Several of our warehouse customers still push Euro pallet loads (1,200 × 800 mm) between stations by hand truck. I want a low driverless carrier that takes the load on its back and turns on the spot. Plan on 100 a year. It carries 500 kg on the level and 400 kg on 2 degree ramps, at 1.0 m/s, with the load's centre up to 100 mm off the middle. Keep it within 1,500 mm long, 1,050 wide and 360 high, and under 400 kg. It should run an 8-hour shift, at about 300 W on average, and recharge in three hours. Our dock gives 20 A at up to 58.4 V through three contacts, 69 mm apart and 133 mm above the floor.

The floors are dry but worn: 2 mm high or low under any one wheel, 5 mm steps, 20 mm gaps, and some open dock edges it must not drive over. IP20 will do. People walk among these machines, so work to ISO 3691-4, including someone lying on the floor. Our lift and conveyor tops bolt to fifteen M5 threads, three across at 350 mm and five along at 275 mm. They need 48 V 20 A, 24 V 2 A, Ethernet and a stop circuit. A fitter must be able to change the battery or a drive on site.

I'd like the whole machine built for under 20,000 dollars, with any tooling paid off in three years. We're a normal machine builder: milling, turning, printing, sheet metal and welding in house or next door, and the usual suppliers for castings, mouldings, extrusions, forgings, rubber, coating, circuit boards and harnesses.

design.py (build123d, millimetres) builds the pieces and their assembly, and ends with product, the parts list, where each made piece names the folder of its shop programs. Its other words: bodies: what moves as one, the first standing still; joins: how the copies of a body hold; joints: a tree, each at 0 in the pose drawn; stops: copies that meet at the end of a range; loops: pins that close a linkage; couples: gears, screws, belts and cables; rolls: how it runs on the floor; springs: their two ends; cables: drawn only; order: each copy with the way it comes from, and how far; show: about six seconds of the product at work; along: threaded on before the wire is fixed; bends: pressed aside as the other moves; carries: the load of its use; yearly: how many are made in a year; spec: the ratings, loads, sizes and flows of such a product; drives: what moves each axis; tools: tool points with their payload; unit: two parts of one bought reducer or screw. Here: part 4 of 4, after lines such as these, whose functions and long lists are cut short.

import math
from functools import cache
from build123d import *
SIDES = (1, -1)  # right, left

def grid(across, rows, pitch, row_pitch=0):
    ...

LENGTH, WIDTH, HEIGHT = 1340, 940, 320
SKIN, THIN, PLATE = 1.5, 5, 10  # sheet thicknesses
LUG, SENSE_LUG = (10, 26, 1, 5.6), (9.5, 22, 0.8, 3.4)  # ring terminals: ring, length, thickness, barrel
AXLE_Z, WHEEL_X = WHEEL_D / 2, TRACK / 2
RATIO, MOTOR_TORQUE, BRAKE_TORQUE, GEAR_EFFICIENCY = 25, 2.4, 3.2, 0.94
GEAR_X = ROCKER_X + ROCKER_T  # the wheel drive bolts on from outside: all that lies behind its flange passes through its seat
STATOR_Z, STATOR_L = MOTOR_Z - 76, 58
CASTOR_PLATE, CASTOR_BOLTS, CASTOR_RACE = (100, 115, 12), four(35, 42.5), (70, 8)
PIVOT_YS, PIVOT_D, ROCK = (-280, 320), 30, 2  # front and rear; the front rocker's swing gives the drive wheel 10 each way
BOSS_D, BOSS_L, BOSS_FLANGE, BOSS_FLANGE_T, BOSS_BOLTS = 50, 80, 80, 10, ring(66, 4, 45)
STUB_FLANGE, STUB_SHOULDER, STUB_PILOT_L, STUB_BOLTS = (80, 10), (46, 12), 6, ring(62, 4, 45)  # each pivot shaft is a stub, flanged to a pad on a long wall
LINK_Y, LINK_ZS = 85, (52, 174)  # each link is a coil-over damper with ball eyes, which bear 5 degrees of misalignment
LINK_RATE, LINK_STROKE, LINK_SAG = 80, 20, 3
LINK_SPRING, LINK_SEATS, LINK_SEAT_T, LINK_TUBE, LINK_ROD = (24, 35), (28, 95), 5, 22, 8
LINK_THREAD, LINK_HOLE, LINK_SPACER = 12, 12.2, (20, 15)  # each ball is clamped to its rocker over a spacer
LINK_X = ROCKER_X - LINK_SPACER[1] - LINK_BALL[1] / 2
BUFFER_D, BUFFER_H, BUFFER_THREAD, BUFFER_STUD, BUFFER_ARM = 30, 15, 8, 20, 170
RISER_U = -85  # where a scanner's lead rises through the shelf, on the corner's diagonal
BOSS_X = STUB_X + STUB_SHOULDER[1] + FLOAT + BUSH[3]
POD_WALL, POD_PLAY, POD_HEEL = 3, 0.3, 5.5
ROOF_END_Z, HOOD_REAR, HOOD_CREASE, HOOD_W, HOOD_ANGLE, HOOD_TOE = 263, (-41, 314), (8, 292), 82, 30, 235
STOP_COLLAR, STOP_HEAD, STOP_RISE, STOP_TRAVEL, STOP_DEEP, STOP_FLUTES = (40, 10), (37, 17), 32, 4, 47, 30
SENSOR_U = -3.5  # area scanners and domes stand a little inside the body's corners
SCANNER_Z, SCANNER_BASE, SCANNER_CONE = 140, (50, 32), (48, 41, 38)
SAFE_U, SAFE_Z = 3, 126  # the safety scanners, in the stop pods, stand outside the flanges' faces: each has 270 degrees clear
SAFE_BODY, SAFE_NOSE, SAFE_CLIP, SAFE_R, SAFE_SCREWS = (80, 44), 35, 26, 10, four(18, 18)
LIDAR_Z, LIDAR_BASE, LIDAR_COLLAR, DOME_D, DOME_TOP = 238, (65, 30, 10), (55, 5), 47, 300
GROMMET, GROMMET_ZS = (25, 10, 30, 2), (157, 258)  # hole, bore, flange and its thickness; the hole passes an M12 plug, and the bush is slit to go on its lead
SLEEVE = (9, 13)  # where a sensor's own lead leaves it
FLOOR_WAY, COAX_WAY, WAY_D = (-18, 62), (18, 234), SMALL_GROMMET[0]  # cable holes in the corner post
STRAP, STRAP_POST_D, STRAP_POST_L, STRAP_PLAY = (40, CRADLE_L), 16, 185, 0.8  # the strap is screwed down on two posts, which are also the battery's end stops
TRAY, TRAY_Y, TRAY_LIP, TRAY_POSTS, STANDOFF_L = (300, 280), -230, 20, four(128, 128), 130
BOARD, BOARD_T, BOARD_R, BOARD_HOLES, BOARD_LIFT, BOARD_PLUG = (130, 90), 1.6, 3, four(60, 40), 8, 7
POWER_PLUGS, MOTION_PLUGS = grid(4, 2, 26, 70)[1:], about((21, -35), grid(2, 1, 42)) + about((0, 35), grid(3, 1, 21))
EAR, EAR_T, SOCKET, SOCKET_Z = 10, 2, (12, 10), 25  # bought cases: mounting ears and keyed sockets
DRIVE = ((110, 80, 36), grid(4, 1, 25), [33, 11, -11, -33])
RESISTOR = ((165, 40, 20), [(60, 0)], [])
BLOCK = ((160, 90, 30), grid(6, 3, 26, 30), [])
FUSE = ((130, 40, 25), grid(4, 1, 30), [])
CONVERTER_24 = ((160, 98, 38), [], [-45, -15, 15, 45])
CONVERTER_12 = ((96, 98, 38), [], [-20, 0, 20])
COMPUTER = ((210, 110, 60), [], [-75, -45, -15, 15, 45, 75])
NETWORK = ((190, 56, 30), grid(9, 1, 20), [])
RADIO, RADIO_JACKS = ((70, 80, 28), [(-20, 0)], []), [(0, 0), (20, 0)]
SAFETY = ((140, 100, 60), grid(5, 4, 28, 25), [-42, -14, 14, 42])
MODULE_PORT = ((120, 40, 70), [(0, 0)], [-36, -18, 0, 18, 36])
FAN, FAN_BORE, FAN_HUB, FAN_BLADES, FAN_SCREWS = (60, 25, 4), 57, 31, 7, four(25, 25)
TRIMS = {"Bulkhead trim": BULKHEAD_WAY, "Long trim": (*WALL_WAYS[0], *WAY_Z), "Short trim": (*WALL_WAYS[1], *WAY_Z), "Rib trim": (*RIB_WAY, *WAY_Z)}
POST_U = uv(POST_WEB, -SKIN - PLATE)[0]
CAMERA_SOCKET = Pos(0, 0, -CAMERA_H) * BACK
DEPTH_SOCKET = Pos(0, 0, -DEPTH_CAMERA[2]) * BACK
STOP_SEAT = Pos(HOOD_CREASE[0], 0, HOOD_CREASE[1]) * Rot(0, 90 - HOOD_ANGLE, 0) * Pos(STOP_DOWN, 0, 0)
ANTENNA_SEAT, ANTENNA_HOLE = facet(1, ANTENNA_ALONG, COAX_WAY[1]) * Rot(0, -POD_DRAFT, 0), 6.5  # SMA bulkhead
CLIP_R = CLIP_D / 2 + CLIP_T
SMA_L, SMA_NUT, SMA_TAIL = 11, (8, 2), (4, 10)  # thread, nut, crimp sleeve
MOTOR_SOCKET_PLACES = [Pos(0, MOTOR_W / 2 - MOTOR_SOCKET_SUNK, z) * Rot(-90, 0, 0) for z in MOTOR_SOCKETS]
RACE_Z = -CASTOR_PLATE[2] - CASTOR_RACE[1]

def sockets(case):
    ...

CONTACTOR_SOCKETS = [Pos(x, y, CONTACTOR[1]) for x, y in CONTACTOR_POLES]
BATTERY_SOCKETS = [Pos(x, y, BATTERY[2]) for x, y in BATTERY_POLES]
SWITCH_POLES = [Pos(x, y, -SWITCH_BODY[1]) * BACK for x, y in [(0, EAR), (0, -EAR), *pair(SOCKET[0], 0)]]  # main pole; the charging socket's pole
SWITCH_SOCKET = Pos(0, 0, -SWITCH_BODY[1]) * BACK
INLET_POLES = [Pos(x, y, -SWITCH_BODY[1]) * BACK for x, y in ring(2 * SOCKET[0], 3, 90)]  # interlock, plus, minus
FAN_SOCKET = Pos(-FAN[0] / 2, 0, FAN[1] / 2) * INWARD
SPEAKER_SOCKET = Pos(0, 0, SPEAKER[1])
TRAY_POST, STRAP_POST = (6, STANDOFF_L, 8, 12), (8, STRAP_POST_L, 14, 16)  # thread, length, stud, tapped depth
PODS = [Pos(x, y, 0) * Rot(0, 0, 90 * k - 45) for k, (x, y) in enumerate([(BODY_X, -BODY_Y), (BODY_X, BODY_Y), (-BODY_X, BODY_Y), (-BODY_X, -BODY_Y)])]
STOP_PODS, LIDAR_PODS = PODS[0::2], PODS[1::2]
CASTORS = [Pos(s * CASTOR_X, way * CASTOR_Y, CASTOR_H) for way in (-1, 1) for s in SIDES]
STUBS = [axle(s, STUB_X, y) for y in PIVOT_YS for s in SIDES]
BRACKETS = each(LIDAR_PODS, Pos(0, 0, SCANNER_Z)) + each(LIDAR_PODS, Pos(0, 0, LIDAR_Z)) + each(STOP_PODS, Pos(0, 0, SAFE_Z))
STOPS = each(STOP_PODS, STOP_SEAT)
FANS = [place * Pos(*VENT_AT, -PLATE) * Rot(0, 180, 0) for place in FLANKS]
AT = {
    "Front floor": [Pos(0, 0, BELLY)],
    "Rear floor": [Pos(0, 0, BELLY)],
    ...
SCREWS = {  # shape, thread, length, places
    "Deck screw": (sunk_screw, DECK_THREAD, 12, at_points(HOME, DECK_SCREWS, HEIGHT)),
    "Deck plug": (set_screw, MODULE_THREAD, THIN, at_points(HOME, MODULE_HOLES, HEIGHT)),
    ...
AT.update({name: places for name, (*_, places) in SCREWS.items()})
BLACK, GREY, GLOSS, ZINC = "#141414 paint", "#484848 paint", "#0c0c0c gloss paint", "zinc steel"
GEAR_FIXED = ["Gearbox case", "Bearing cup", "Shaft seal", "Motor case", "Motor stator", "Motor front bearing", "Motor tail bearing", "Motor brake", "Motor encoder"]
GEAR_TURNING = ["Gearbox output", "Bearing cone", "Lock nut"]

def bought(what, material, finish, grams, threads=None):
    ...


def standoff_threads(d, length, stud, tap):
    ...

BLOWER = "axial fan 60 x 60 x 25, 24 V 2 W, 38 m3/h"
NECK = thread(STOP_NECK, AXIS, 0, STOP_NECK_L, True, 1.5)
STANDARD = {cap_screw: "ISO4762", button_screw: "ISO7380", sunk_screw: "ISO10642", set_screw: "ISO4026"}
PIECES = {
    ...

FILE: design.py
    "Module port": bought("top-module connector box: 48 V 20 A, 24 V 2 A, two-channel stop circuit, Ethernet", "PA6", "grey plastic", 250),
    "Main switch": bought("two-pole battery main switch 80 V 100 A, 22 mm", "PA6", "red plastic", 130, NECK),
    "Reset key": bought("key switch 22 mm for reset and brake release, 24 V", "PA6", "black plastic", 70, NECK),
    "Service port": bought("RJ45 panel socket 22 mm", "PA6", "black plastic", 40, NECK),
    "Charging socket": bought("touch-proof charging socket 22 mm, 80 V 25 A, with interlock contact", "PA6", "black plastic", 80, NECK),
    "Fan": bought(BLOWER, "PBT", "black plastic", 50),
    "Fan impeller": bought(BLOWER, "PBT", "black plastic", 14),
    "Fan guard": bought("wire finger guard 60 x 60", "steel", ZINC, 12),
    "Speaker": bought("sealed warning speaker with plug, 8 ohm, 5 W", "steel", ZINC, 138),
    "Tray post": bought(f"hexagon standoff M6 x {STANDOFF_L}, male and female", "steel", ZINC, 85, standoff_threads(*TRAY_POST)),
    "Strap post": bought(f"round standoff M8 x {STRAP_POST_L} with hexagon end, male and female", "steel", ZINC, 285, standoff_threads(*STRAP_POST)),
    "Castor nut": {"bought": "ISO7040 M10"},
    "Link nut": {"bought": f"ISO7040 M{LINK_THREAD}"},
    "Stop nut": {"bought": f"ISO7040 M{BUFFER_THREAD}"},
    "Clinch nut": {"bought": "CLINCH M4"},
    "Board standoff": {"bought": f"STANDOFF M3x{BOARD_LIFT}"},
    "Lid insert": {"bought": "INSERT M3x4"},
    "Hood insert": {"bought": "INSERT M3x4"},
    **{name: {"bought": f"{STANDARD[shape]} M{d}x{length}", "finish": "blackened steel"} for name, (shape, d, length, _) in SCREWS.items()},
}


def copies(name, *numbers):
    return [f"{name}-{n}" for n in numbers or range(1, len(AT[name]) + 1)]


def share(names, k, of=2):
    """The copies of these pieces that belong to the k-th of so many like assemblies."""
    return [c for name in names for c in copies(name)[(k - 1) * len(AT[name]) // of:k * len(AT[name]) // of]]


def place_of(copy):
    name, _, number = copy.rpartition("-")
    return AT[name][int(number) - 1]


def rounded(vector):
    return [round(v, 4) + 0.0 for v in vector]


def heading(place):
    return Plane(place).z_dir


UP, DOWN = (0, 0, 1), (0, 0, -1)


def put(names, way=1, travel=40):
    """Steps that bring copies in from a direction, or each from where its own axis points (1) or from the opposite side (-1)."""
    steps = {}
    for copy in names:
        steps.setdefault(tuple(rounded(heading(place_of(copy)) * way if way in SIDES else way)), []).append(copy)
    return [{"put": some, "from": list(direction), "travel": travel} for direction, some in steps.items()]


def lowered(names, out=60, depth=300):
    """Steps that lower copies from above, then bring each home along its own axis."""
    return [{"put": step["put"], "path": [rounded(Vector(step["from"]) * out), [0, 0, depth]]} for step in put(names)]


def built(name, steps, way, travel):
    return [{"group": name, "steps": steps}, {"put": ["@" + name], "from": rounded(way), "travel": travel}]


def first(names):
    return [{"put": names}]


def link_unit(k):
    return share(["Link body", "Link rod", "Link spring"], k) + copies("Link ball", k, k + len(SIDES))


def rocker_steps(k, side):
    """A rocker goes up with its pivot shaft captive in it, and slides in on the shaft's pilot. A rear one brings the link."""
    own, inboard = lambda *names: share(names, k, len(STUBS)), (-side, 0, 0)
    boss = first(own("Pivot boss")) + put(own("Pivot bush"))
    steps = (first([ROCKERS[k - 1]]) + put(own("Rocker foot"), DOWN) + built(f"boss {k}", boss, inboard, 60) + put(own("Boss screw"))
             + put(own("Pivot shaft"), inboard, 120) + put(own("Pivot cap")) + put(own("Pivot screw")) + castor_steps(k))
    if k > len(SIDES):
        steps += put(own("Link screw")) + put(own("Link spacer"), inboard) + put(link_unit(k - len(SIDES)), inboard) + put(own("Link nut"))
    return [{"group": f"rocker {k}", "steps": steps}, {"put": [f"@rocker {k}"], "path": [[side * (STUB_PILOT_L + 2), 0, 0], [0, 0, -220]]}, *put(own("Stub screw"))]


def wheel_steps(k, side):
    """Wheel drive and wheel go in through the arch of the side frame, and come out the same way."""
    own, outboard = lambda *names: share(names, k), (side, 0, 0)
    link = put(copies("Link spacer", k), DOWN, 60) + put(copies("Link screw", k), 1, 65) + [{"put": copies("Link nut", k), "path": [[-side * 20.3, 0, 0], [0, 0, -60]]}]
    return (link + put(own(*GEAR_FIXED, *GEAR_TURNING, "Motor rotor"), outboard, 400) + put(own("Housing screw"))
            + put(own("Wheel centre", "Wheel tread"), outboard, 160) + put(own("Wheel screw")))


def castor_steps(k):
    nuts = [{"put": [copy], "path": [[0, 0, -14], [x, 0, 0]]} for copy, (x, _) in zip(share(["Castor nut"], k, 4), CASTOR_BOLTS)]
    return put(share(["Castor plate", "Castor fork", "Castor wheel"], k, 4), DOWN, 160) + put(share(["Castor screw"], k, 4)) + nuts


def outward(pod):
    return Plane(pod).x_dir


def sensor_steps(k, sensor):
    screws = share(["Sensor screw"], k, 4) if k <= 4 else share(["Scanner screw"], k - 4)
    shims = [] if k <= 4 else share(["Scanner shim"], k - 4)
    steps = first([all_of("Sensor bracket", "Lidar bracket", "Safety bracket")[k - 1]]) + put(shims) + put(sensor) + put(screws)
    return built(f"sensor {k}", steps, outward(BRACKETS[k - 1]), 100) + put(share(["Bracket screw"], k, len(BRACKETS)))


def limiters(pod, upper):
    """The four limiters in the lower (0) or upper (1) cover of that pod."""
    return share(["Short limiter", "Long limiter"], 2 * pod - 1 + upper, 2 * len(PODS))


def sleeved(cover, pod, upper):
    return first([cover]) + put(limiters(pod, upper), 1, 10)


def pod_steps(k):
    own = lambda *names: share(names, k)
    jack_way = [heading(AT["Antenna jack"][k - 1]) * -13, (0, 0, 90)]
    hood = first(own("Stop hood")) + put(own("Stop body", "Stop head")) + put(copies("Ring nut", k)) + put(own("Stop contacts"), -1)
    stop = (sleeved(f"Stop pod-{k}", 2 * k - 1, 1) + put(own("Hood insert")) + [{"put": own("Antenna jack"), "path": [rounded(move) for move in jack_way]}] + put(own("Antenna nut")) + built(f"hood {k}", hood, UP, 100) + put(own("Hood screw")))
    lid = first(own("Lidar lid")) + put(own("Lid insert"))
    return (built(f"stop pod {k}", stop, outward(STOP_PODS[k - 1]), 140) + built(f"lidar pod {k}", sleeved(f"Lidar pod-{k}", 2 * k, 1), outward(LIDAR_PODS[k - 1]), 140)
            + built(f"lid {k}", lid, UP, 90) + put(own("Lid screw")))


def both_sides(name, travel):
    return [step for k, s in enumerate(SIDES, 1) for step in put(share([name], k), (s, 0, 0), travel)]


def all_of(*names):
    return [copy for name in names for copy in copies(name)]


ROCKERS = all_of("Rocker", "Rear rocker")
TRAY_STEPS = (first(copies("Electronics tray")) + put(copies("Clinch nut")) + put(copies("Board standoff"), DOWN) + put(all_of("Power board", "Motion board", "Safety controller", "Module port"))
              + put(all_of("Board screw", "Tray unit screw")))
ORDER = [
    # the frame, in its welding fixture
    *first(all_of("Front floor")), *put(copies("Bulkhead", 1, 2), UP, 60), *put(copies("Long wall", 1), (1, 0, 0)), *put(copies("Bulkhead", 3, 4), (-1, 0, 0), 60),
    *put(copies("Long wall", 2), (-1, 0, 0)), *put(copies("Rear floor"), DOWN), *put(copies("Belly plate"), DOWN), *put(copies("Pivot pad")),
    *put(copies("Well wall"), UP, 290), *put(copies("Sill"), UP, 290), *put(copies("End plate")),
    *put(copies("Right shelf"), (1, 0, 0), 200), *put(copies("Left shelf"), (-1, 0, 0), 200), *both_sides("Rib", 200), *put(copies("Side frame")),
    *put(copies("Corner post"), UP, 280), *put(copies("Side rail"), UP), *put(copies("End rail"), UP), *put(copies("Bridge"), UP),
    # its pivot pads are machined and it is coated; then trims, clips and skirts
    *put(all_of(*TRIMS, "Shelf grommet"), 1, 20), *put(copies("Cable clip"), 1, 20), *put(copies("Clip screw"), 1, 20),
    *put(copies("Motor skirt")), *put(copies("Skirt clamp")), *put(copies("Skirt screw")),
    # running gear: rear rockers, then front ones
    *put(all_of("Rubber stop", "Stop stud"), DOWN, 220), *put(copies("Stop nut")),
    *[step for pairs in (3, 1) for k, s in enumerate(SIDES, pairs) for step in rocker_steps(k, s)],
    *[step for k, s in enumerate(SIDES, 1) for step in wheel_steps(k, s)],
    # front fittings
    *put(copies("Oval window")), *put(copies("Depth camera"), -1), *lowered(copies("Camera screw")),
    *built("camera", first(copies("Camera bezel")) + put(copies("Camera window"), -1) + put(all_of("Docking camera", "Camera lens"), -1), (0, 1, 0), 60), *put(copies("Bezel screw")),
    *built("pads", first(copies("Pad holder")) + put(all_of("Charging pad", "Pad sleeve")) + put(copies("Ring terminal", 1, 2) + copies("Sense terminal")) + put(all_of("Pad screw", "Sense pad screw")), (0, 1, 0), 60),
    *lowered(copies("Holder screw")),
    # equipment
    *put(all_of("Fan", "Fan impeller")), *put(copies("Fan guard")), *lowered(copies("Fan screw")), *put(copies("Ring terminal", 3), UP, 290), *put(copies("Earth screw")),
    {"group": "controls", "steps": first(copies("Control plate")) + put(all_of("Main switch", "Reset key", "Service port", "Charging socket"), -1) + put(copies("Ring nut")[len(STOPS):])},
    {"put": ["@controls"], "path": [[0, -75, 0], [0, 0, 230]]}, *lowered(copies("Control plate screw")),
    *put(all_of("Terminal block", "Contactor", "Brake resistor", "Fuse holder", "Speaker"), UP, 290), {"put": copies("Ethernet switch"), "path": [[0, -160, 0], [0, 0, 110]]},
    *put(all_of("Servo drive", "Converter 24", "Converter 12", "Computer", "Radio"), UP, 110), *put(all_of("Unit screw", "Speaker screw")),
    *put(copies("Tray post"), UP, 290), *built("tray", TRAY_STEPS, UP, 180), *put(copies("Tray screw")),
    *put(copies("Battery tray"), UP, 290), *put(copies("Battery tray screw")), *put(copies("Strap post"), UP, 290), *put(copies("Battery"), UP, 290),
    *built("strap", first(copies("Battery strap")) + put(copies("Strap pad"), DOWN), UP, 100), *put(copies("Strap screw")),
    # pods; the harness is plugged in before their covers go on
    *put(all_of("Grommet", "Small grommet")), *put(copies("Floor sensor")), *put(copies("Floor sensor screw")),
    *[step for k in (1, 2) for step in sensor_steps(k + 2, share(["Lidar base", "Lidar dome"], k)) + sensor_steps(k, copies("Scanner", k)) + sensor_steps(k + 4, copies("Safety scanner", k))],
    *[step for k, pod in enumerate(PODS, 1) for step in built(f"lower pod {k}", sleeved(f"Lower pod-{k}", k, 0), outward(pod), 140)],
    *pod_steps(1), *pod_steps(2), *put(copies("Pod screw")), *put(copies("Antenna")),
    # panels and deck
    *put(all_of("Front panel", "Rear panel", "Side panel"), 1, 80), *put(all_of("Short hatch", "Long hatch")), *put(copies("Panel screw")),
    *built("front deck", first(copies("Front deck")) + put(copies("Hatch ledge"), DOWN), UP, 40), *put(copies("Rear deck")), *put(all_of("Deck screw", "Deck plug")),
    *put(copies("Hatch seal")), *put(copies("Deck hatch")), *put(copies("Deck hatch screw")),
]


def joined(how, ones, others):
    return [[a, b, how] for a in ones for b in others]


def paired(how, ones, others):
    """Joins each copy to the one of the others whose assembly it belongs to."""
    return [[a, others[k * len(others) // len(ones)], how] for k, a in enumerate(ones)]


FLOORS, SHELVES = all_of("Front floor", "Rear floor"), all_of("Right shelf", "Left shelf")
UPPER_PODS = [f"{name}-{k}" for k in (1, 2) for name in ("Stop pod", "Lidar pod")]
JOINS = [  # the frame's welds are MIG fillets
    *paired("weld", copies("Bulkhead"), FLOORS), *joined("weld", all_of("Front floor", "Rear floor", "Bulkhead", "End plate", "End rail", "Bridge"), copies("Long wall")),
    *[join for name in ("Long wall", "Side frame") for some in (SHELVES, copies("Rib")) for join in paired("weld", some, copies(name))],
    *paired("weld", copies("Rib"), SHELVES), *paired("weld", copies("Side rail"), copies("Side frame")), *paired("weld", copies("End rail"), copies("End plate")),
    *paired("weld", copies("Corner post"), copies("Side frame")), *paired("weld", copies("Corner post", 1, 4, 2, 3), copies("End plate")), *joined("weld", copies("Bridge"), copies("Side rail")),
    *joined("weld", copies("Hatch ledge"), copies("Front deck")), *paired("weld", copies("Rocker foot"), ROCKERS),
    *paired("weld", copies("Pivot pad", 1, 3, 2, 4), copies("Long wall")), *joined("weld", copies("Belly plate"), FLOORS), *paired("weld", copies("Sill"), FLOORS),
    *paired("weld", copies("Well wall"), FLOORS), *paired("weld", copies("Well wall", 1, 3, 2, 4), copies("Long wall")),
    *paired("press", copies("Pivot bush"), copies("Pivot boss")), *joined("glue", copies("Hatch seal"), copies("Hatch ledge")),
    *joined("glue", copies("Oval window"), copies("End plate", 1)), *joined("glue", copies("Strap pad"), copies("Battery strap")),
    *[join for name, plate in zip(TRIMS, ("Bulkhead", "Long wall", "Long wall", "Rib")) for join in paired("snap", copies(name), copies(plate))],
    *joined("press", all_of("Clinch nut", "Board standoff"), copies("Electronics tray")),
    *paired("snap", copies("Grommet"), copies("Corner post")), *paired("snap", copies("Small grommet"), copies("Corner post", 1, 3)), *paired("snap", copies("Shelf grommet"), SHELVES),
    *paired("press", copies("Lid insert"), copies("Lidar lid")), *paired("press", copies("Hood insert"), copies("Stop pod")),  # knurled inserts and limiters, set hot
    *[join for k, covers in enumerate(zip(copies("Lower pod"), UPPER_PODS), 1) for upper, cover in enumerate(covers) for join in joined("press", limiters(k, upper), [cover])],
]

HANDS = list(zip(("right", "left"), SIDES, (1, 2)))
CASTOR_NAMES = [f"{end} {hand}" for end in ("front", "rear") for hand, _, _ in HANDS]
ON_ROCKER = ["Rocker foot", "Pivot boss", "Pivot bush", "Boss screw", "Link ball", "Link spacer", "Link screw", "Link nut", "Castor plate", "Castor screw", "Castor nut"]
BODIES, JOINTS, LOOPS, SPRINGS = {"frame": []}, [], [], []
for hand, side, k in HANDS:
    BODIES[f"{hand} rocker"] = share(["Rocker", "Housing screw", *GEAR_FIXED], k) + share(ON_ROCKER, k, len(STUBS))
    BODIES[f"{hand} rear rocker"] = copies("Rear rocker", k) + share(ON_ROCKER, k + 2, len(STUBS))
    BODIES[f"{hand} link"], BODIES[f"{hand} link rod"] = share(["Link body", "Link spring"], k), copies("Link rod", k)
    BODIES[f"{hand} wheel"] = share(["Wheel centre", "Wheel tread", "Wheel screw", *GEAR_TURNING], k)
    BODIES[f"{hand} rotor"], BODIES[f"{hand} fan"] = copies("Motor rotor", k), copies("Fan impeller", k)
    pivot_x, link_x = side * (BOSS_X + BOSS_L / 2), side * LINK_X
    LOOPS += [{"between": [f"{hand} link rod", f"{hand} rear rocker"], "at": [link_x, LINK_Y, LINK_ZS[1]], "axis": [1, 0, 0]}]
    low_seat, high_seat = ([link_x, LINK_Y, LINK_ZS[0] + z] for z in LINK_SEATS)
    SPRINGS += [{"copy": f"Link spring-{k}", "from": [f"{hand} link", low_seat], "to": [f"{hand} link rod", high_seat]}]
    JOINTS += [
        {"name": f"{hand} rocker", "type": "hinge", "on": "frame", "moves": f"{hand} rocker", "at": [pivot_x, PIVOT_YS[0], AXLE_Z], "axis": [1, 0, 0], "range": [-ROCK, ROCK],
         "holds_by": "load"},  # it rocks over sills and dips in the floor
        {"name": f"{hand} rear rocker", "type": "hinge", "on": "frame", "moves": f"{hand} rear rocker", "at": [pivot_x, PIVOT_YS[1], AXLE_Z], "axis": [1, 0, 0]},
        {"name": f"{hand} link", "type": "hinge", "on": f"{hand} rocker", "moves": f"{hand} link", "at": [link_x, LINK_Y, LINK_ZS[0]], "axis": [1, 0, 0]},
        {"name": f"{hand} link rod", "type": "slide", "on": f"{hand} link", "moves": f"{hand} link rod", "at": high_seat, "axis": [0, 0, -1], "range": [-LINK_SAG, LINK_STROKE - LINK_SAG],
         "holds_by": "load"},
        {"name": f"{hand} wheel", "type": "hinge", "on": f"{hand} rocker", "moves": f"{hand} wheel", "at": [side * WHEEL_X, 0, AXLE_Z], "axis": [1, 0, 0]},
        {"name": f"{hand} rotor", "type": "hinge", "on": f"{hand} rocker", "moves": f"{hand} rotor", "at": [side * (GEAR_X + STATOR_Z + STATOR_L / 2), 0, AXLE_Z], "axis": [1, 0, 0]},
        {"name": f"{hand} fan", "type": "hinge", "on": "frame", "moves": f"{hand} fan", "at": rounded((FANS[k - 1] * Pos(0, 0, FAN[1] / 2)).position), "axis": [1, 0, 0]},  # by the fan's own motor
    ]
CASTOR_ROCKERS = [f"{hand} {rocker}" for rocker in ("rocker", "rear rocker") for hand, _, _ in HANDS]
for k, (name, rocker, place) in enumerate(zip(CASTOR_NAMES, CASTOR_ROCKERS, CASTORS), 1):
    BODIES[f"{name} swivel"] = copies("Castor fork", k)
    JOINTS += [
        {"name": f"{name} swivel", "type": "hinge", "on": rocker, "moves": f"{name} swivel",
         "at": rounded((place * Pos(0, 0, RACE_Z)).position), "axis": [0, 0, 1], "holds_by": "load"},
    ]
    for n, copy in enumerate(share(["Castor wheel"], k, 4), 1):
        wheel = f"{name} castor {n}"
        BODIES[wheel] = [copy]
        JOINTS += [{"name": wheel, "type": "hinge", "on": f"{name} swivel", "moves": wheel, "at": rounded(place_of(copy).position), "axis": [1, 0, 0]}]
for k, (end, place) in enumerate(zip(("front", "rear"), STOPS), 1):
    BODIES[f"{end} stop button"] = copies("Stop head", k)
    JOINTS += [{"name": f"{end} stop button", "type": "slide", "on": "frame", "moves": f"{end} stop button", "at": rounded(place.position), "axis": rounded(-heading(place)),
                "range": [0, STOP_TRAVEL], "holds_by": share(["Stop head", "Stop body"], k)}]

# ---------------------------------------------------------------- cables
# The harness keeps out of the wheel wells and passes the plates only through ways with edge trim or grommets. Only its own three leads cross the battery, so that it lifts out.
# The ties that hold it to the tie holes of walls and shelves are not drawn
BEND = 3.5  # radius, in cable diameters
INSIDE_U = POST_U - 35  # behind the corner post, where a lead turns above the shelf


def tips(name, places, number=1, length=SOCKET[1], body="frame"):
    """The ends at a unit's sockets: the body, the points that the cable passes first, and its heading."""
    places = [AT[name][number - 1] * place * Pos(0, 0, length) for place in places]
    return [(body, [place.position], heading(place)) for place in places]


def unit_tips(name, case, number=1):
    return tips(name, sockets(case), number)


def from_pod(number, *points, turn=INSIDE_U):
    pod = PODS[number - 1]
    return "frame", [(pod * Pos(*p)).position for p in (*points, (turn, *points[-1][1:]))], -outward(pod)


def on_board(name, plugs):
    return tips(name, [Pos(x, y, BOARD_T) for x, y in plugs], length=BOARD_PLUG)


CELLS, WAYS, FUSES = tips("Battery", BATTERY_SOCKETS), unit_tips("Terminal block", BLOCK), unit_tips("Fuse holder", FUSE)
K1, K2, K3, K4 = (tips("Contactor", CONTACTOR_SOCKETS, k) for k in (1, 2, 3, 4))

RIGHT_DRIVE, LEFT_DRIVE = (unit_tips("Servo drive", DRIVE, k) for k in (1, 2))
RIGHT_MOTOR, LEFT_MOTOR = (tips("Motor case", MOTOR_SOCKET_PLACES, k, body=f"{hand} rocker") for hand, _, k in HANDS)
RAIL_24, RAIL_12 = unit_tips("Converter 24", CONVERTER_24), unit_tips("Converter 12", CONVERTER_12)
HOST, HUB, AIR = unit_tips("Computer", COMPUTER), unit_tips("Ethernet switch", NETWORK), tips("Radio", [Pos(x, y, RADIO[0][2]) for x, y in RADIO[1] + RADIO_JACKS])
GUARD, MODULE = unit_tips("Safety controller", SAFETY), unit_tips("Module port", MODULE_PORT)
POWER, MOTION = on_board("Power board", POWER_PLUGS), on_board("Motion board", MOTION_PLUGS)
SWITCH, RESET, SERVICE = tips("Main switch", SWITCH_POLES), tips("Reset key", [SWITCH_SOCKET]), tips("Service port", [SWITCH_SOCKET])
INLET = tips("Charging socket", INLET_POLES)
PILOT = tips("Safety controller", [sockets(SAFETY)[17] * Pos(x, y) for x, y in grid(2, 1, 2.5)])  # the two wires of the dock pilot's plug
PILOT_RETURN = tips("Contactor", [CONTACTOR_SOCKETS[0] * Pos(0, -4.5)], 3)[0]  # beside the minus pad's lead
DUMPS = [unit_tips("Brake resistor", RESISTOR, k)[0] for k in (1, 2)]
DOCK_EYE, DEPTH_EYE, VOICE = tips("Docking camera", [CAMERA_SOCKET]), tips("Depth camera", [DEPTH_SOCKET]), tips("Speaker", [SPEAKER_SOCKET])
COOLING = [tips("Fan", [FAN_SOCKET], k)[0] for k in (1, 2)]
LUGS = [tips(name, [Pos(0, 0, barrel / 2) * Rot(-90, 0, 0)], k, length - d / 2)[0]
        for name, k, (d, length, _, barrel) in (("Ring terminal", 1, LUG), ("Sense terminal", 1, SENSE_LUG), ("Ring terminal", 2, LUG), ("Ring terminal", 3, LUG))]
SAFE_SCANNERS = [from_pod(k, (SAFE_U + SAFE_NOSE - SAFE_BODY[0] - SLEEVE[1], 0, GROMMET_ZS[0]), turn=RISER_U) for k in (1, 3)]
SCANNERS = [from_pod(k, (SENSOR_U - SCANNER_BASE[0] / 2 - SLEEVE[1], 0, GROMMET_ZS[0]), turn=RISER_U) for k in (2, 4)]
FLOOR_EYES = [tips("Floor sensor", [Pos(*FLOOR_WAY, -THIN - CLIP_R) * Rot(-90, 0, 0)], k, SLEEVE[0] / 2)[0] for k in (1, 2, 3, 4)]
LIDARS = [from_pod(k, (SENSOR_U - LIDAR_BASE[0] / 2 - SLEEVE[1], 0, GROMMET_ZS[1])) for k in (2, 4)]
CONTACTS_U = STOP_SEAT.position.X - (STOP_DEEP + (GROMMET_ZS[1] - STOP_SEAT.position.Z) * math.sin(math.radians(HOOD_ANGLE))) / math.cos(math.radians(HOOD_ANGLE))
BUTTONS = [from_pod(k, (CONTACTS_U, 0, GROMMET_ZS[1])) for k in (1, 3)]
JACK_TAIL = (ANTENNA_SEAT * Pos(0, 0, -POD_WALL - SMA_TAIL[1])).position
AERIALS = [from_pod(k, tuple(JACK_TAIL), (JACK_TAIL.X + 4, *COAX_WAY)) for k in (1, 3)]


def cable(d, colour, start, end, legs):
    """A cable between two ends. Each leg runs along one axis: to the coordinate given, or else until it is in line with the far end."""
    corners = [*start[1]]
    for leg in legs.split():
        k, corner = "xyz".index(leg[0]), list(corners[-1])
        corner[k] = float(leg[1:] or tuple(end[1][-1])[k])
        corners.append(Vector(corner))
    corners += end[1][-2::-1]
    ways = [(b - a).normalized() for a, b in zip(corners, corners[1:])]
    through = [(start[0], corners[0], ways[0])]
    for corner, before, after in zip(corners[1:], ways, ways[1:]):
        half, radius = math.radians(before.get_angle(after)) / 2, BEND * d
        middle = corner + (after - before).normalized() * radius * (1 / math.cos(half) - 1)
        through += [("frame", corner - before * radius * math.tan(half), before), ("frame", middle, (before + after).normalized()), ("frame", corner + after * radius * math.tan(half), after)]
    if start[0] != "frame":  # the first bend hangs free, and takes up the rocker's travel
        del through[1:3]
    through.append((end[0], corners[-1], ways[-1]))
    return {"d": d, "finish": f"{colour} rubber", "through": [[body, rounded(point), rounded(way)] for body, point, way in through]}


CABLES = [
    cable(10, "orange", RIGHT_MOTOR[0], RIGHT_DRIVE[4], "z y x"),  # right motor, 4 x 2.5 mm2
    cable(10, "orange", LEFT_MOTOR[0], LEFT_DRIVE[4], "z y x"),  # left motor
    cable(5, "grey", RIGHT_MOTOR[1], RIGHT_DRIVE[5], "z y x"),  # right brake
    cable(5, "grey", LEFT_MOTOR[1], LEFT_DRIVE[5], "z220 y z180 x-196 z x"),  # left brake
    cable(6, "green", RIGHT_MOTOR[2], RIGHT_DRIVE[6], "z y x"),  # right feedback
    cable(6, "green", LEFT_MOTOR[2], LEFT_DRIVE[6], "z x-165 y x"),  # left feedback
    cable(6, "orange", RIGHT_DRIVE[7], DUMPS[0], "x196 z110 y-255 x y z"),  # braking resistors: 2 x 1.5 mm2, and a pair for the thermal switch
    cable(6, "orange", LEFT_DRIVE[7], DUMPS[1], "x-200 y-95 z95 y x z"),
    cable(6, "green", RIGHT_MOTOR[3], GUARD[18], "z270 x y z"),  # safety encoders: speed and direction on two channels
    cable(6, "green", LEFT_MOTOR[3], GUARD[16], "z280 x-5 y x z"),
    cable(8, "red", CELLS[0], FUSES[2], "z265 x y z"),  # battery plus to the fuses, 16 mm2
    cable(8, "red", FUSES[3], SWITCH[0], "z y"),  # main fuse to the main switch
    cable(8, "red", SWITCH[1], WAYS[0], "y495 x-35 z220 y365 x-196 z285 y90 x y z"),  # main switch to the terminal block
    cable(8, "red", WAYS[5], K1[0], "z140 x z"),  # to the first contactor
    cable(8, "red", K1[1], K2[1], "z140 y z"),  # first to second contactor
    cable(8, "red", K2[0], WAYS[17], "z140 x z"),  # second contactor to the drive rail
    cable(8, "black", CELLS[1], WAYS[6], "z275 x-40 y80 x y z"),  # battery minus
    cable(5.5, "red", WAYS[16], RIGHT_DRIVE[0], "z180 y-400 x170 z240 y-350 x225 z295 y x z"),  # right drive plus, 6 mm2
    cable(5.5, "black", WAYS[15], RIGHT_DRIVE[1], "z245 x y-370 z295 y z"),  # right drive minus
    cable(5.5, "red", WAYS[13], LEFT_DRIVE[0], "z240 y-350 x-225 z295 y x z"),  # left drive plus
    cable(5.5, "black", WAYS[12], LEFT_DRIVE[1], "z250 y-335 x-230 z290 y x z"),  # left drive minus
    cable(4.5, "red", WAYS[11], MODULE[5], "z235 y-370 z x120 y x"),  # top-module plus, from the drive rail, 4 mm2 with insulation for 120 degrees C, as is the minus
    cable(4.5, "black", WAYS[10], MODULE[4], "z235 y-370 x125 z y x"),  # top-module minus
    cable(5.5, "red", LUGS[2], K4[1], "z220 x30 y100 x200 y375 x y z"),  # plus pad to its contactor, 6 mm2
    cable(5.5, "red", K4[0], FUSES[1], "z130 x y z"),  # to the dock's fuse
    cable(5.5, "black", LUGS[0], K3[0], "z190 y x z"),  # minus pad to its contactor
    cable(5.5, "black", K3[1], WAYS[1], "z145 y-490 x-65 y x z"),  # on to battery minus
    cable(5.5, "red", INLET[1], SWITCH[2], "y535 z85 x z y"),  # charging socket plus, to the main switch's second pole
    cable(5.5, "red", SWITCH[3], FUSES[0], "y505 z175 x y z"),  # on to its fuse
    cable(5.5, "black", INLET[2], WAYS[7], "y410 z225 y370 z185 x-196 y90 z270 x-140 y-400 x-180 y x z"),  # charging socket minus
    cable(3.5, "red", WAYS[3], RAIL_24[0], "z280 y-285 x220 y z x"),  # 24 V converter plus, 2.5 mm2
    cable(3.5, "black", WAYS[8], RAIL_24[1], "z275 x-55 y-285 x225 y z x"),  # 24 V converter minus
    cable(3.5, "red", WAYS[4], RAIL_12[0], "z205 x0 y-405 x170 z y x"),  # 12 V converter plus
    cable(3.5, "black", WAYS[9], RAIL_12[1], "z y-475 x165 y x"),  # 12 V converter minus
    cable(4.5, "yellow", LUGS[3], RAIL_24[3], "y-290 z250 x-125 z285 y90 x196 y z x"),  # bond of the isolated 24 V rail's minus to the frame, 4 mm2
    cable(6, "grey", RAIL_24[2], POWER[2], "x196 y90 z180 x z225 y z"),  # 24 V to the power board, 2 x 1.5 mm2
    cable(6, "grey", RAIL_12[2], HOST[5], "x90 y90 x-196 y x"),  # 12 V to the computer
    cable(4, "grey", POWER[3], GUARD[9], "z205 y-350 z260 y x z"),  # 24 V to the safety controller
    cable(4, "grey", POWER[4], HUB[8], "z255 y-260 x-220 z225 y x-285 z280 x z"),  # 24 V to the Ethernet hub
    cable(4, "grey", POWER[5], MOTION[1], "z210 y-225 x y z"),  # 24 V to the motion board, and its fan signal back
    cable(4, "grey", POWER[6], MODULE[3], "z205 x100 z235 x130 z y x"),  # 24 V to the top-module port, 2 x 0.5 mm2
    cable(3, "black", POWER[1], COOLING[0], "z250 x220 z225 y370 x360 z y500 x y"),  # right fan
    cable(3, "black", POWER[0], COOLING[1], "z205 y-365 x-140 z245 y-500 x z y"),  # left fan
    cable(4, "violet", MOTION[4], RIGHT_DRIVE[3], "z260 x y-95 z290 y z"),  # CAN to the right drive
    cable(4, "violet", MOTION[2], LEFT_DRIVE[3], "z255 y x-180 z285 x z"),  # CAN to the left drive
    cable(4, "violet", MOTION[3], CELLS[2], "z255 x y z"),  # CAN to the battery
    cable(4, "black", MOTION[0], HOST[4], "z225 x-125 y100 x-196 z195 y z x"),  # serial link to the computer
    cable(2, "white", PILOT[0], LUGS[1], "z260 x-41 y-505 z160 x y z"),  # dock's pilot, from the middle pad to the safety controller
    cable(2, "black", PILOT[1], PILOT_RETURN, "z251 x-37 y x z"),  # its return, to the minus pad's side of that contactor
    cable(4, "yellow", FLOOR_EYES[0], GUARD[23], "z265 y-425 x40 y-215 z x y"),  # floor sensors, clipped up their corner posts: 24 V, test input and three outputs
    cable(4, "yellow", FLOOR_EYES[1], GUARD[22], "z260 y500 x355 y-200 x z y"),
    cable(4, "yellow", FLOOR_EYES[2], GUARD[21], "z260 x-315 y375 x-220 y-120 x z y"),
    cable(4, "yellow", FLOOR_EYES[3], GUARD[20], "z270 y-520 x y-205 z y"),
    cable(6, "yellow", SAFE_SCANNERS[0], GUARD[4], "z240 y-490 x z285 y z"),  # safety scanners: 24 V, OSSD pair, warning output, and the inputs that select the field
    cable(6, "yellow", SAFE_SCANNERS[1], GUARD[15], "z250 x-315 y370 x-365 y x-155 z295 x z"),
    cable(6, "grey", SCANNERS[0], GUARD[14], "z255 x295 y375 x245 y-115 x196 z300 y x z"),  # area scanners: 24 V and warning output
    cable(6, "grey", SCANNERS[1], GUARD[0], "z y-505 x-155 z200 y-420 z265 x y z"),
    cable(5, "yellow", BUTTONS[0], GUARD[3], "y-425 x170 y-370 z295 x y z"),  # stop buttons: two channels each
    cable(5, "yellow", BUTTONS[1], GUARD[10], "y370 x-230 y x-192 z295 x z"),
    cable(4, "yellow", GUARD[1], K1[2], "z260 y-400 z190 x y z"),  # coils and mirror contacts of the drive contactors
    cable(4, "yellow", GUARD[2], K2[2], "z260 y-405 z175 x y z"),
    cable(4, "yellow", GUARD[7], K3[2], "z265 y x-25 z185 x z"),  # coils and mirror contacts of the charging contactors
    cable(4, "yellow", GUARD[13], K4[2], "z290 y-90 x115 z230 y100 x196 y370 x y z"),
    cable(4, "yellow", GUARD[8], RIGHT_DRIVE[2], "z285 x245 y x z"),  # safe stop, safe torque off, and 24 V for the brakes
    cable(4, "yellow", GUARD[6], LEFT_DRIVE[2], "z280 y-265 z250 x z285 y z"),
    cable(4, "yellow", GUARD[19], MODULE[2], "z260 x135 z y x"),  # stop circuit of the top module: two channels each way
    cable(4, "yellow", GUARD[11], RESET[0], "z265 x-35 y95 z295 x-196 y370 x-35 z230 y505 z x y"),  # reset key
    cable(3, "yellow", GUARD[12], INLET[0], "z265 y-195 x-220 z240 y370 x-250 y540 x z y"),  # interlock of the charging socket
    cable(5, "blue", HUB[1], GUARD[5], "z290 y-115 z250 x-196 z295 y x z"),  # Ethernet: safety controller, computer, lidars, radio, service port, top module
    cable(5, "blue", HUB[5], HOST[3], "z290 y130 z x-205 z285 y z x"),
    cable(5, "blue", LIDARS[0], HUB[7], "z295 x225 z240 y415 z280 x-270 y365 x-230 y x z"),
    cable(5, "blue", LIDARS[1], HUB[2], "x y-370 z300 y z"),
    cable(5, "blue", HUB[0], AIR[0], "z280 x y z"),
    cable(5, "blue", HUB[6], SERVICE[0], "z280 x-375 z230 y370 z285 x-275 y420 x y505 z y"),
    cable(5, "blue", HUB[3], MODULE[1], "z300 x-235 y-130 z260 x-40 y-75 x135 y z x"),
    cable(3, "black", AERIALS[0], AIR[2], "z275 x y z"),  # antennas
    cable(3, "black", AERIALS[1], AIR[1], "x-355 z265 y365 x-380 z234 y z275 x z"),
    cable(4, "black", DOCK_EYE[0], HOST[2], "y-515 x-170 y-345 x-225 z230 y z275 x-196 z x"),  # cameras, USB
    cable(4, "black", DEPTH_EYE[0], HOST[1], "y-410 x-145 z275 y90 x-196 y z x"),
    cable(3, "black", VOICE[0], HOST[0], "z x-250 y370 x-220 y x"),  # speaker
]

# Rails
#   51.2 V, 100 A: battery with its inner fuse, 100 A fuse, main switch, terminal block; 16 mm2. Both poles are insulated from the frame (EN 1175).
#   51.2 V drive rail, 90 A peak: terminal block, two contactors in series, then a 40 A fuse and 6 mm2 to each servo drive (20 A rated, 45 A peak),
#     and a 25 A fuse and heat-resistant 4 mm2 to the top-module port, for a lift or conveyor that works while the robot stands.
#   Braking: when the battery is full, cold or cut off, each drive's chopper holds its bus at 63 V through 3.3 ohm. That takes 1200 W a side, against 650 W and 220 J of a loaded stop.
#   Dock charging, 20 A at up to 58.4 V: plus pad, a contactor, 25 A fuse, battery; minus pad, a second contactor, terminal block; 6 mm2. Off the dock both pads are dead.
#   Cable charging, 20 A: charging socket, the main switch's second pole, 25 A fuse, battery; 6 mm2. No contactor lies in it, so it wakes a flat battery and feeds the brake release meanwhile.
#   24 V, 10 A: 10 A fuse in the terminal block, isolated converter, power board, with fuses for safety controller (4 A), Ethernet hub (2 A), module port (3 A), motion board (1 A), fans (1 A).
#     Its minus is bonded to the frame at one stud.
#   12 V, 8 A: 5 A fuse in the terminal block, isolated converter, computer.   5 V and 3.3 V: made on the motion board.
# Loads and inputs
#   Each motor, its 24 V brake, its feedback and its braking resistor: that side's servo drive, by the orange, grey and green cables. The drives take orders by CAN (violet) from the motion board.
#   Two safety encoders (green); two area scanners (grey); the dock's pilot (white and black); two safety scanners, four floor sensors, two stop buttons, reset key, four contactors,
#     charging interlock, the top module's stop circuit (yellow): safety controller.
#   Two lidars, radio, service port, safety controller, top module: Ethernet hub (blue), which also feeds lidars and radio. Antennas: radio, by coax.
#   Docking camera, depth camera, speaker: computer.   Battery data: motion board.
#   Two fans: a switch on the power board, worked by the motion board.
# What the safety controller does
#   It selects each safety scanner's field by the wheels' speed and direction, and watches the speed that the field allows: 1.0 m/s, or 0.3 m/s in the short docking field (ISO 3691-4).
#   The two safety scanners, on opposite corners, cover two sides each at PL d. At 1.0 m/s the field is 700 long: 450 to stop with 0.12 s of delay, and 250 of allowances.
#   The area scanners, on the other corners, only warn. A warning field slows the robot down.
#   A protective field or a stop button starts a stop of category 1: the motors brake at 1.5 m/s2, and only at standstill, or after 0.8 s, the torque goes off and the brakes close.
#   So the brakes, 80 N m at each wheel, only hold, unless the power fails; a drive that reports a fault closes them at once.
#   A stop button also opens the top module's stop circuit at once, and the drive contactors with the torque.
#   A leading floor sensor's far beam meets the floor 497 ahead of the castor; if it loses the floor, the robot brakes to 0.3 m/s, which takes 400.
#   Its down beam lies 171 ahead; if that loses the floor for 30 of travel, more than the 20 of a gap, the robot stops, 90 from where it first did.
#   For the first 300 after reversing, the castors may still lead and the beam be only 81 ahead of them: it holds the robot to 0.1 m/s, which stops within 45.
#   It closes the charging contactors only at standstill, and while both of its isolated inputs read the dock's pulse-coded pilot; a steady level, or a bridge across the pads, is no pilot.
#   It lets the robot drive only when both contactors report open, and no charger is plugged in.
PAYLOAD = 500  # with its centre within 100 of the deck's middle
product = {
    "name": "Low-profile warehouse robot, 500 kg",
    "yearly": 100,
    "pieces": PIECES,
    "bodies": BODIES,
    "joins": JOINS,
    "joints": JOINTS,
    "loops": LOOPS,
    "springs": SPRINGS,
    "bends": [[f"Motor skirt-{k}", f"Gearbox case-{k}"] for _, _, k in HANDS],
    "stops": [{"joint": f"{hand} rocker", "at": way * ROCK, "between": [f"Rocker-{k}", f"Rubber stop-{2 * k - (way > 0)}"]} for hand, _, k in HANDS for way in SIDES],
    "couples": [{"follows": f"{hand} rotor", "drive": f"{hand} wheel", "ratio": RATIO, "between": [f"Motor rotor-{k}", f"Gearbox output-{k}"], "unit": True} for hand, _, k in HANDS],
    # 1.0 m/s at the tread; the drives limit the peak to twice the rated torque
    "drives": [{"joint": f"{hand} wheel", "by": [f"Motor stator-{k}", f"Motor rotor-{k}"], "rated": round(MOTOR_TORQUE * RATIO * GEAR_EFFICIENCY), "peak": 110,
                "speed": round(math.degrees(1000 / AXLE_Z)), "brake": True} for hand, _, k in HANDS],
    "rolls": {"along": [0, -1, 0], "wheels": [[f"{hand} wheel", f"Wheel tread-{k}"] for hand, _, k in HANDS] + [[name, *wheel] for name, wheel in BODIES.items() if "castor" in name]},
    "tools": [{"on": "Front deck-1", "at": [0, 0, HEIGHT], "payload_kg": PAYLOAD}],
    "carries": [{"on": ["Front deck-1", "Rear deck-1"], "newtons": round(PAYLOAD * 9.81)}],
    "cables": CABLES,
    "order": ORDER,
    "show": [
        {"move": {"right fan": 720, "left fan": 720}, "seconds": 0.5},
        {"move": {"roll": -700}, "seconds": 1.5},
        {"move": {"roll": -550, **{f"{name} swivel": 180 for name in CASTOR_NAMES}}, "seconds": 1},
        {"move": {"roll": 700}, "seconds": 2.5},
        {"move": {"front stop button": STOP_TRAVEL}, "seconds": 0.5},
    ],
    "spec": {"size": [LENGTH, WIDTH, HEIGHT], "grams": 372000, "volts": 51.2, "watts": 300, "ip": 20, "run_hours": 8},
}
